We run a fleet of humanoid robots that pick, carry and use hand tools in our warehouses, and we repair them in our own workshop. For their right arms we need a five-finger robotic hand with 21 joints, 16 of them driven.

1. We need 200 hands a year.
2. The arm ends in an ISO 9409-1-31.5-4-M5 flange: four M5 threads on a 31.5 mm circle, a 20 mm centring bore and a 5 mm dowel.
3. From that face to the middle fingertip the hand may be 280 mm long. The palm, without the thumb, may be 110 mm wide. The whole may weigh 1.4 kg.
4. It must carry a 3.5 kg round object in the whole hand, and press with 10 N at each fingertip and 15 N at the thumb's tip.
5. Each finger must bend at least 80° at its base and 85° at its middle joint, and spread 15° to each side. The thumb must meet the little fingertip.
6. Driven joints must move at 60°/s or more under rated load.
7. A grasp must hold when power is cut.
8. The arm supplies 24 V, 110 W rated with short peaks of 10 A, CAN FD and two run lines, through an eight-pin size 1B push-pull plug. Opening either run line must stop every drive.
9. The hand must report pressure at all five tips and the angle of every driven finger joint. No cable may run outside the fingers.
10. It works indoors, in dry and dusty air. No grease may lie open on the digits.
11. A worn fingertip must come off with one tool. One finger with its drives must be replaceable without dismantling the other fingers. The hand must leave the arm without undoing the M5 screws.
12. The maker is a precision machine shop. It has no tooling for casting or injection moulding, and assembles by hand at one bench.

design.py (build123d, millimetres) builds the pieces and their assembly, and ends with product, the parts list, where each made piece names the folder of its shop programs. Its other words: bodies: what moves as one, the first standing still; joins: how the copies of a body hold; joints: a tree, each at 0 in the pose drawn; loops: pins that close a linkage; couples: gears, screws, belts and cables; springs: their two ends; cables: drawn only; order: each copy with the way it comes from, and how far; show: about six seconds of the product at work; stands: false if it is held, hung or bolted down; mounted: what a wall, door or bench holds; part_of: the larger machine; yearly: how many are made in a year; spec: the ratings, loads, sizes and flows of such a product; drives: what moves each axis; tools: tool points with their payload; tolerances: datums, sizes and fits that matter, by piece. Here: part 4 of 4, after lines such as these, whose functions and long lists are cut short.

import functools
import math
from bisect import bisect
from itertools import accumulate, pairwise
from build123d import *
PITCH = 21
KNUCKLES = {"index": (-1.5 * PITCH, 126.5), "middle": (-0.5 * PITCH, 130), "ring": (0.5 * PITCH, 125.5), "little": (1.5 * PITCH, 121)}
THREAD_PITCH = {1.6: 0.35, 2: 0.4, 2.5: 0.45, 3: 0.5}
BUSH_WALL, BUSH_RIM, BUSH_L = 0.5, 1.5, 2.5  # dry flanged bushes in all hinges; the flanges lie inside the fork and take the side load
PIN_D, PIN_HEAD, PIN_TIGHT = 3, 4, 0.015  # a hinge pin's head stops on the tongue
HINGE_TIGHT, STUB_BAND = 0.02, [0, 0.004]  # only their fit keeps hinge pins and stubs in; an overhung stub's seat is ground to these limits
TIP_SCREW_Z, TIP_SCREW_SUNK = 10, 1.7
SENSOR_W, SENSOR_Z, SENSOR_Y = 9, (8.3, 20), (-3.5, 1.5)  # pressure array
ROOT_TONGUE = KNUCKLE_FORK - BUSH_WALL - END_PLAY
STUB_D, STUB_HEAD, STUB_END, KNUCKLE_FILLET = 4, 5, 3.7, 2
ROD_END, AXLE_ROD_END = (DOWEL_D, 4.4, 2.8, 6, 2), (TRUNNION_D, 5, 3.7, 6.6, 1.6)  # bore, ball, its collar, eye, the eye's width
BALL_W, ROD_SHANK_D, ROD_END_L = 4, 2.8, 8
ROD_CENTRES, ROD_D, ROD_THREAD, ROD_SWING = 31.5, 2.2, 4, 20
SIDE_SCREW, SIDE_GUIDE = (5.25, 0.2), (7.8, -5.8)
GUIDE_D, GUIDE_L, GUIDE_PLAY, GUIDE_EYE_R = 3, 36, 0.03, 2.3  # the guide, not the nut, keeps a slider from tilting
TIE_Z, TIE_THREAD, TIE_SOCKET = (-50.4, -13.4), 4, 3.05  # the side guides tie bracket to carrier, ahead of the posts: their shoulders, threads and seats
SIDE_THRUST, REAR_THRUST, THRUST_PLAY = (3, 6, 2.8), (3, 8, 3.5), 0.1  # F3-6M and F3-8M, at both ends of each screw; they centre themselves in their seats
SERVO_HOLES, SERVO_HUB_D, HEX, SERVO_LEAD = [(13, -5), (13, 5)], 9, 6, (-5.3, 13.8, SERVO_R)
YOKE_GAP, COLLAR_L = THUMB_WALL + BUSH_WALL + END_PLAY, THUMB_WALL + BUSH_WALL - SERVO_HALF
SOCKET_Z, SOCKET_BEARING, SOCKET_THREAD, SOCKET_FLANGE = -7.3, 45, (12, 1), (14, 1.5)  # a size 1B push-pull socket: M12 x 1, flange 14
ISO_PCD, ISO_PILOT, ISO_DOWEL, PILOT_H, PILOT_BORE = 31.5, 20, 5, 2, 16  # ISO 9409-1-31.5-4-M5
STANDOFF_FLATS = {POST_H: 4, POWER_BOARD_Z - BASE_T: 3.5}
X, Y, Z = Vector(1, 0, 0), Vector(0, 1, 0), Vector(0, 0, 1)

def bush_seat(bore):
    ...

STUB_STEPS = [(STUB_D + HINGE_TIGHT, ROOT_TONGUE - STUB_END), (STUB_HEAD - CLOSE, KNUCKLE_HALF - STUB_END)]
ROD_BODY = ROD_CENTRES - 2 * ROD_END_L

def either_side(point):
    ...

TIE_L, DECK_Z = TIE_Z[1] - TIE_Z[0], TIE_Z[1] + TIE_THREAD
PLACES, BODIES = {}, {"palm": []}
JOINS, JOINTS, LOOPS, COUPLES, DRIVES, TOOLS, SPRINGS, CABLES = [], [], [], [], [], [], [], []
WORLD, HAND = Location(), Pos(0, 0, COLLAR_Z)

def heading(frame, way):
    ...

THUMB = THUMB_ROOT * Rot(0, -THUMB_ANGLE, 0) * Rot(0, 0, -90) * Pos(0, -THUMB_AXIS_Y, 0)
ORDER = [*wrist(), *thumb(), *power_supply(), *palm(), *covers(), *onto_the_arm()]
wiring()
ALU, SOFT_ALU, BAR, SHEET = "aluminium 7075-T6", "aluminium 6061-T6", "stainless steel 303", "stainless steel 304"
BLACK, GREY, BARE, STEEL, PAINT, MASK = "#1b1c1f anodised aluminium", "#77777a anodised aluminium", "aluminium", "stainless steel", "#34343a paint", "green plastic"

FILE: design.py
MADE = [(ALU, BLACK, ["First segment", "Middle segment", "End segment", "Knuckle", "Knuckle bracket", "Thumb back half", "Thumb front half", "Thumb yoke", "Thumb column", "Wrist plate"]),
        (ALU, BARE, ["Carrier", "Thumb mount", "Palm frame"]),
        (SOFT_ALU, BLACK, ["Arm plate", "First cover", "Middle cover"]), (SOFT_ALU, GREY, ["Neck"]),
        (SHEET, STEEL, ["Middle link", "Coupling link"]), ("phosphor bronze", "bronze", ["Rocker plate", "Thumb link", "Side slider", "Rear slider"]),
        ("alloy steel 42CrMo4", "blackened steel", ["Thumb crank", "Crank pin", "Push rod", "Cross axle"]), ("alloy steel 42CrMo4", "ground steel", ["Tie guide"]),
        ("stainless steel 316", STEEL, ["Hinge pin", "Knuckle stub"]), ("stainless steel 420", STEEL, ["Thumb pin"]),
        (BAR, STEEL, ["Crank shaft", "Yoke shaft", "Yoke collar", "Thumb spacer"]), ("spring steel", "blackened steel", ["Opening spring"]),
        ("silicone", "light grey rubber", ["Tip pad"]), ("rubber NBR", "black rubber", ["First pad", "Middle pad", "Thumb base pad", "Palm pad"]),
        ("PA12", PAINT, ["Back shell", "Palm shell", "Heel cover"]), ("PA12", "light grey plastic", ["Cable guide", "Board saddle"]),
        ("FR4", MASK, ["Driver board", "Main board", "Power board", "Thumb board"])]
PIECES = {name: {"folder": name.lower().replace(" ", "_"), "material": material, "finish": finish} for material, finish, names in MADE for name in names}
PIECES["Thumb tip pad"] = PIECES["Tip pad"] | {"finish": "black rubber"}


def thread(male, d, start, end, pitch=None):
    return {"male": male, "d": d, "pitch": pitch or THREAD_PITCH[d], "from": list(start), "to": list(end)}


def bought(name, finish, material, *parts, **more):
    """Parts of one unit: (piece, grams) or (piece, grams, threads)."""
    for piece, grams, *threads in parts:
        PIECES[piece] = {"bought": name, "finish": finish, "material": material, "grams": grams, **({"threads": threads} if threads else {}), **more}


for bore, length, grams in ((PIN_D, BUSH_L, 0.15), (PIN_HEAD, BUSH_L, 0.19), (STUB_HEAD, BUSH_L, 0.23), (SERVO_HUB_D, COLLAR_L, 0.5)):
    bought(f"flanged bush {bore} x {bush_seat(bore):g} x {length:g}, bronze lined with PTFE, runs dry", "bronze", "phosphor bronze", (f"Flanged bush {bore}", grams))
for (bore, outside, height), newtons, grams in ((SIDE_THRUST, 310, 0.12), (REAR_THRUST, 590, 0.3)):
    bought(f"thrust ball bearing F{bore}-{outside}M, {bore} x {outside} x {height}, static rating {newtons} N", STEEL, "steel",
           (f"Thrust bearing {bore}x{outside} housing washer", 2 * grams), (f"Thrust bearing {bore}x{outside} shaft washer", grams))
bought("sintered bronze bush 3 x 4 x 2, oiled", "bronze", "sintered bronze", ("Screw bush", 0.08))
bought("tension spring 0.7 x 5.2 x 37, music wire, reduced hooks, one raised, 0.71 N/mm, initial tension 4 N", "blackened steel", "spring steel", ("Closing spring", 1.7))
bought("shim ring DIN 988, 3 x 6 x 0.2", STEEL, "spring steel", ("Shim", 0.03))
bought("hardened shim washer 3.2 x 5.5 x 0.3", STEEL, "spring steel", ("Axle washer", 0.05))
bought("ball bearing 6700ZZ, 10 x 15 x 4", STEEL, "steel", ("Bearing 6700 outer ring", 1.2), ("Bearing 6700 inner ring", 0.7))
bought("ball bearing MR115ZZ, 5 x 11 x 4", STEEL, "steel", ("Bearing MR115 outer ring", 1), ("Bearing MR115 inner ring", 0.5))
bought("ball bearing 6703ZZ, 17 x 23 x 4", STEEL, "steel", ("Bearing 6703 outer ring", 2.6), ("Bearing 6703 inner ring", 1.5))
bought("brushless gear motor 10 mm, 12 V 5 W, 36:1, 740 rpm, 47 mN m (85 at peak), with Hall sensors", STEEL, "steel", ("Gearmotor 10", 13.2), ("Gearmotor 10 shaft", 0.3))
bought("brushless gear motor 12 mm, 12 V 7.5 W, 64:1, 370 rpm, 130 mN m (190 at peak), with Hall sensors", STEEL, "steel", ("Gearmotor 12", 21.2), ("Gearmotor 12 shaft", 0.3))
bought("lead screw Tr4 x 1 with machined ends and bronze nut", STEEL, "steel", ("Lead screw", 2.9), ("Lead nut", 1.1))
PIECES["Lead nut"] |= {"finish": "bronze", "material": "phosphor bronze"}
bought(f"hardened ground shaft 3 h6 x {GUIDE_L}", STEEL, "hardened steel, 60 HRC", ("Guide rod", 2))
for length in (6, 10, 14, 16, 20):
    bought(f"hardened dowel pin 2 m6 x {length}, steel, ISO 8734", "ground steel", "hardened steel, 60 HRC", (f"Dowel 2x{length}", round(0.025 * length, 2)))
for piece, (bore, *_) in (("Rod end", ROD_END), ("Axle rod end", AXLE_ROD_END)):
    bought(f"miniature rod end, {bore} mm bore, M2 female", "blackened steel", "steel",
           (piece, 0.35, thread(False, 2, (0, 0, -ROD_END_L), (0, 0, ROD_THREAD + 0.1 - ROD_END_L))), (f"{piece} ball", 0.1 * bore))
bought("worm gear servo 13 x 23 x 40, brushless 12 V 6 W, 2000:1, hardened steel wheel, 1 N m (2 at peak), with driver, encoder, serial bus and plug",
       "blackened steel", "steel", ("Worm servo", 34), ("Worm servo hub", 3))
bought("wrapped composite bush 8 x 10 x 10", "bronze", "steel", ("Spread bush", 2.1))
bought("nylon P-clip for a 1.6 mm cable", "black plastic", "PA6", ("Cable clip", 0.05))
bought("thermal gap pad 0.6 mm, 6 W/m K, die-cut, self-adhesive", "light grey rubber", "silicone", ("Gap pad", 0.15))
bought("spiral retaining ring for a 17 mm shaft", STEEL, "spring steel", ("Retaining ring", 0.35), flexible=True)
bought("magnetic angle sensor 3.3 V, 12 bit, in a 9 mm cap, with socket", "black plastic", "PBT-GF30", ("Angle sensor", 0.1))
bought("magnetic angle sensor 3.3 V, 12 bit, on a tab, with socket", "black plastic", "FR4", ("Spread sensor", 0.15))
bought("tactile sensor array 3.3 V, 9 x 12 mm, with socket", "black plastic", "aluminium", ("Tip sensor", 1, thread(False, 1.6, (0, SENSOR_Y[0], TIP_SCREW_Z), (0, SENSOR_Y[0] + 4, TIP_SCREW_Z))))
bought("keyed plug for a flexible circuit, 4 ways, 0.4 pitch", "white plastic", "PBT-GF30", ("Sensor plug", 0.01))
bought("push-pull panel socket, size 1B, 8 pins, 30 V 5 A", "nickel", "brass", ("Socket", 9, thread(True, SOCKET_THREAD[0], (0, 0, 0), (0, 0, -12), SOCKET_THREAD[1])))
for height, flats in STANDOFF_FLATS.items():
    bought(f"male-female hexagon standoff M2 x {height} + 3, {flats} across flats, brass", "brass", "brass",
           (f"Standoff {height}", 0.11 * height, thread(True, 2, (0, 0, 0), (0, 0, -3)), thread(False, 2, (0, 0, height), (0, 0, height - 3.5))))
STANDARDS = {"Cap screw": "ISO4762", "Pan screw": "ISO7045", "Button screw": "ISO7380", "Countersunk screw": "ISO10642", "Set screw": "ISO4026", "Washer": "ISO7089"}
PIECES |= {name: {"bought": name.replace(kind, standard)} for name in PLACES for kind, standard in STANDARDS.items() if name.startswith(kind)}
PIECES |= {"Magnet": {"bought": "MAGNET 2x1"}, "E-clip": {"bought": "DIN6799 5", "flexible": True}}
PIECES["Push rod"]["threads"] = [thread(True, 2, (0, 0, way * (ROD_BODY / 2 + 0.8)), (0, 0, way * (ROD_BODY / 2 + ROD_THREAD))) for way in (1, -1)]
PIECES["Tie guide"]["threads"] = [thread(True, 2, (0, 0, TIE_L + 0.8), (0, 0, TIE_L + TIE_THREAD)), thread(False, 2, (0, 0, 0), (0, 0, TIE_THREAD + 0.2))]
PIECES["Knuckle bracket"]["threads"] = [thread(False, 2, (*p, TIE_Z[1]), (*p, DECK_Z)) for p in either_side(SIDE_GUIDE)]


def pose(thumb=(0, 0, 0, 0), fan=0, others=(0, 0), **fingers):
    """A finger that is named takes (spread, base, middle); the others fan out and bend alike."""
    angles = {name: fingers.get(name, (fan * x / (1.5 * PITCH), *others)) for name, (x, _) in KNUCKLES.items()}
    return ({f"{name} {axis}": angle for name in KNUCKLES for axis, angle in zip(("spread", "base", "middle"), angles[name])}
            | dict(zip(("thumb swing", "thumb roll", "thumb base", "thumb middle"), thumb)))


# A finger spreads 20 degrees each way up to 60 of base bend, and 18 beyond; the controller keeps the digits off each other and off the palm.
SHOW = [(pose(fan=18), 0.7),
        (pose((54, 0, 35, 0), others=(15, 15), index=(3, 57.5, 13)), 1.2),
        (pose((70, 10, 5, 0), others=(10, 10)), 0.7),
        (pose((98, 11, 29, 10), others=(15, 15), little=(1, 65.5, 0)), 0.9),
        (pose((50, 30, 5, 10), others=(15, 15)), 0.7),
        (pose((20, 45, 15, 55), others=(70, 65)), 1.1),
        (pose(), 1)]

product = {
    # Screws and rod ends go in with threadlocker. Glue on rings, hexagons, rods and nuts is a retaining compound.
    # Cap screws are class 12.9; the M2 ones and the tie guides are tightened to 0.3 N m, about 800 N.
    "name": "Five-finger dexterous hand, 21 joints", "yearly": 200, "pieces": PIECES, "bodies": BODIES, "joins": JOINS, "joints": JOINTS, "loops": LOOPS,
    "couples": COUPLES, "drives": DRIVES, "tools": TOOLS, "springs": SPRINGS, "order": ORDER,
    "tolerances": {"Knuckle stub": {"features": [{"at": [0, 0, STUB_STEPS[0][1] / 2], "d": STUB_STEPS[0][0], "size": STUB_BAND}]},
                   "First segment": {"features": [{"at": [way * (STUB_END + ROOT_TONGUE) / 2, 0, 0], "d": STUB_D, "size": "H6"} for way in (-1, 1)]}},
    # 24 V, 4.6 A rated and 8 A at peak: from the arm by the socket in the neck, two pins and cores to a pole, to the power board (10 A fuse, surge clamp).
    #   CAN FD and two run lines come with it, on a plug of their own.
    # Stop: the arm's stop button breaks both 24 V run lines. One holds the switch ahead of the converters on, the other enables them;
    #   either line open or grounded stops all drives. The main controller reads both lines and the voltage behind each stage, and compares them.
    #   It sees each line only through 470k on the power board, so no fault of its own can hold a channel on.
    # Motor rails, 12 V, 3 x 5 A: synchronous converters, cooled through the wrist plate. Two feed two fingers each (2.9 A rated, 5 A peak), one the thumb (2 and 4.2 A).
    #   They run in forced PWM and return braking energy to the arm's 24 V; when they are off, a 13 V suppressor on each rail takes it, below 18 V.
    # 3.3 V: the main board has its own converter from 24 V, by the ten-core link; each driver board and the thumb board make theirs from the motor rail.
    # Fingers: 2.5 A peak each, with the serial bus, in four cores and plugs of 3 A. Two 10 mm motors (0.8 A peak) and a 12 mm motor (0.9 A peak), each with
    #   its Hall sensors on a flexible circuit to its own 5 A bridge. Three angle sensors and the tactile array plug into one more, down the finger to the same board.
    # Thumb: four servos (1.1 A peak, the middle one 0.9 A) with drivers and encoders of their own, on 2 A plugs. Swing and roll plug into the power board;
    #   base, middle and the tactile array plug into the thumb board, which one harness feeds.
    # There are no brakes or fans: the lead screws and worms lock themselves, and hold a grasp with the power off.
    "cables": CABLES,
    "show": [{"move": move, "seconds": seconds} for move, seconds in SHOW],
    "stands": False, "mounted": ["Arm plate-1"], "part_of": "humanoid robot's arm",
    "spec": {"grams": 1100,
             "volts": 24, "watts": 110, "mates": [["Arm plate-1", f"PCD {ISO_PCD}"]],
             # A straight finger gives its tip force on rated torque; the straight thumb gives 10 N on rated and the rest on peak. There is no overload clutch.
             "loads": [{"on": tool["on"], "at": tool["at"], "newtons": 15 if k == 0 else 10, "way": heading(THUMB if k == 0 else WORLD, -Y)} for k, tool in enumerate(TOOLS)]},
}
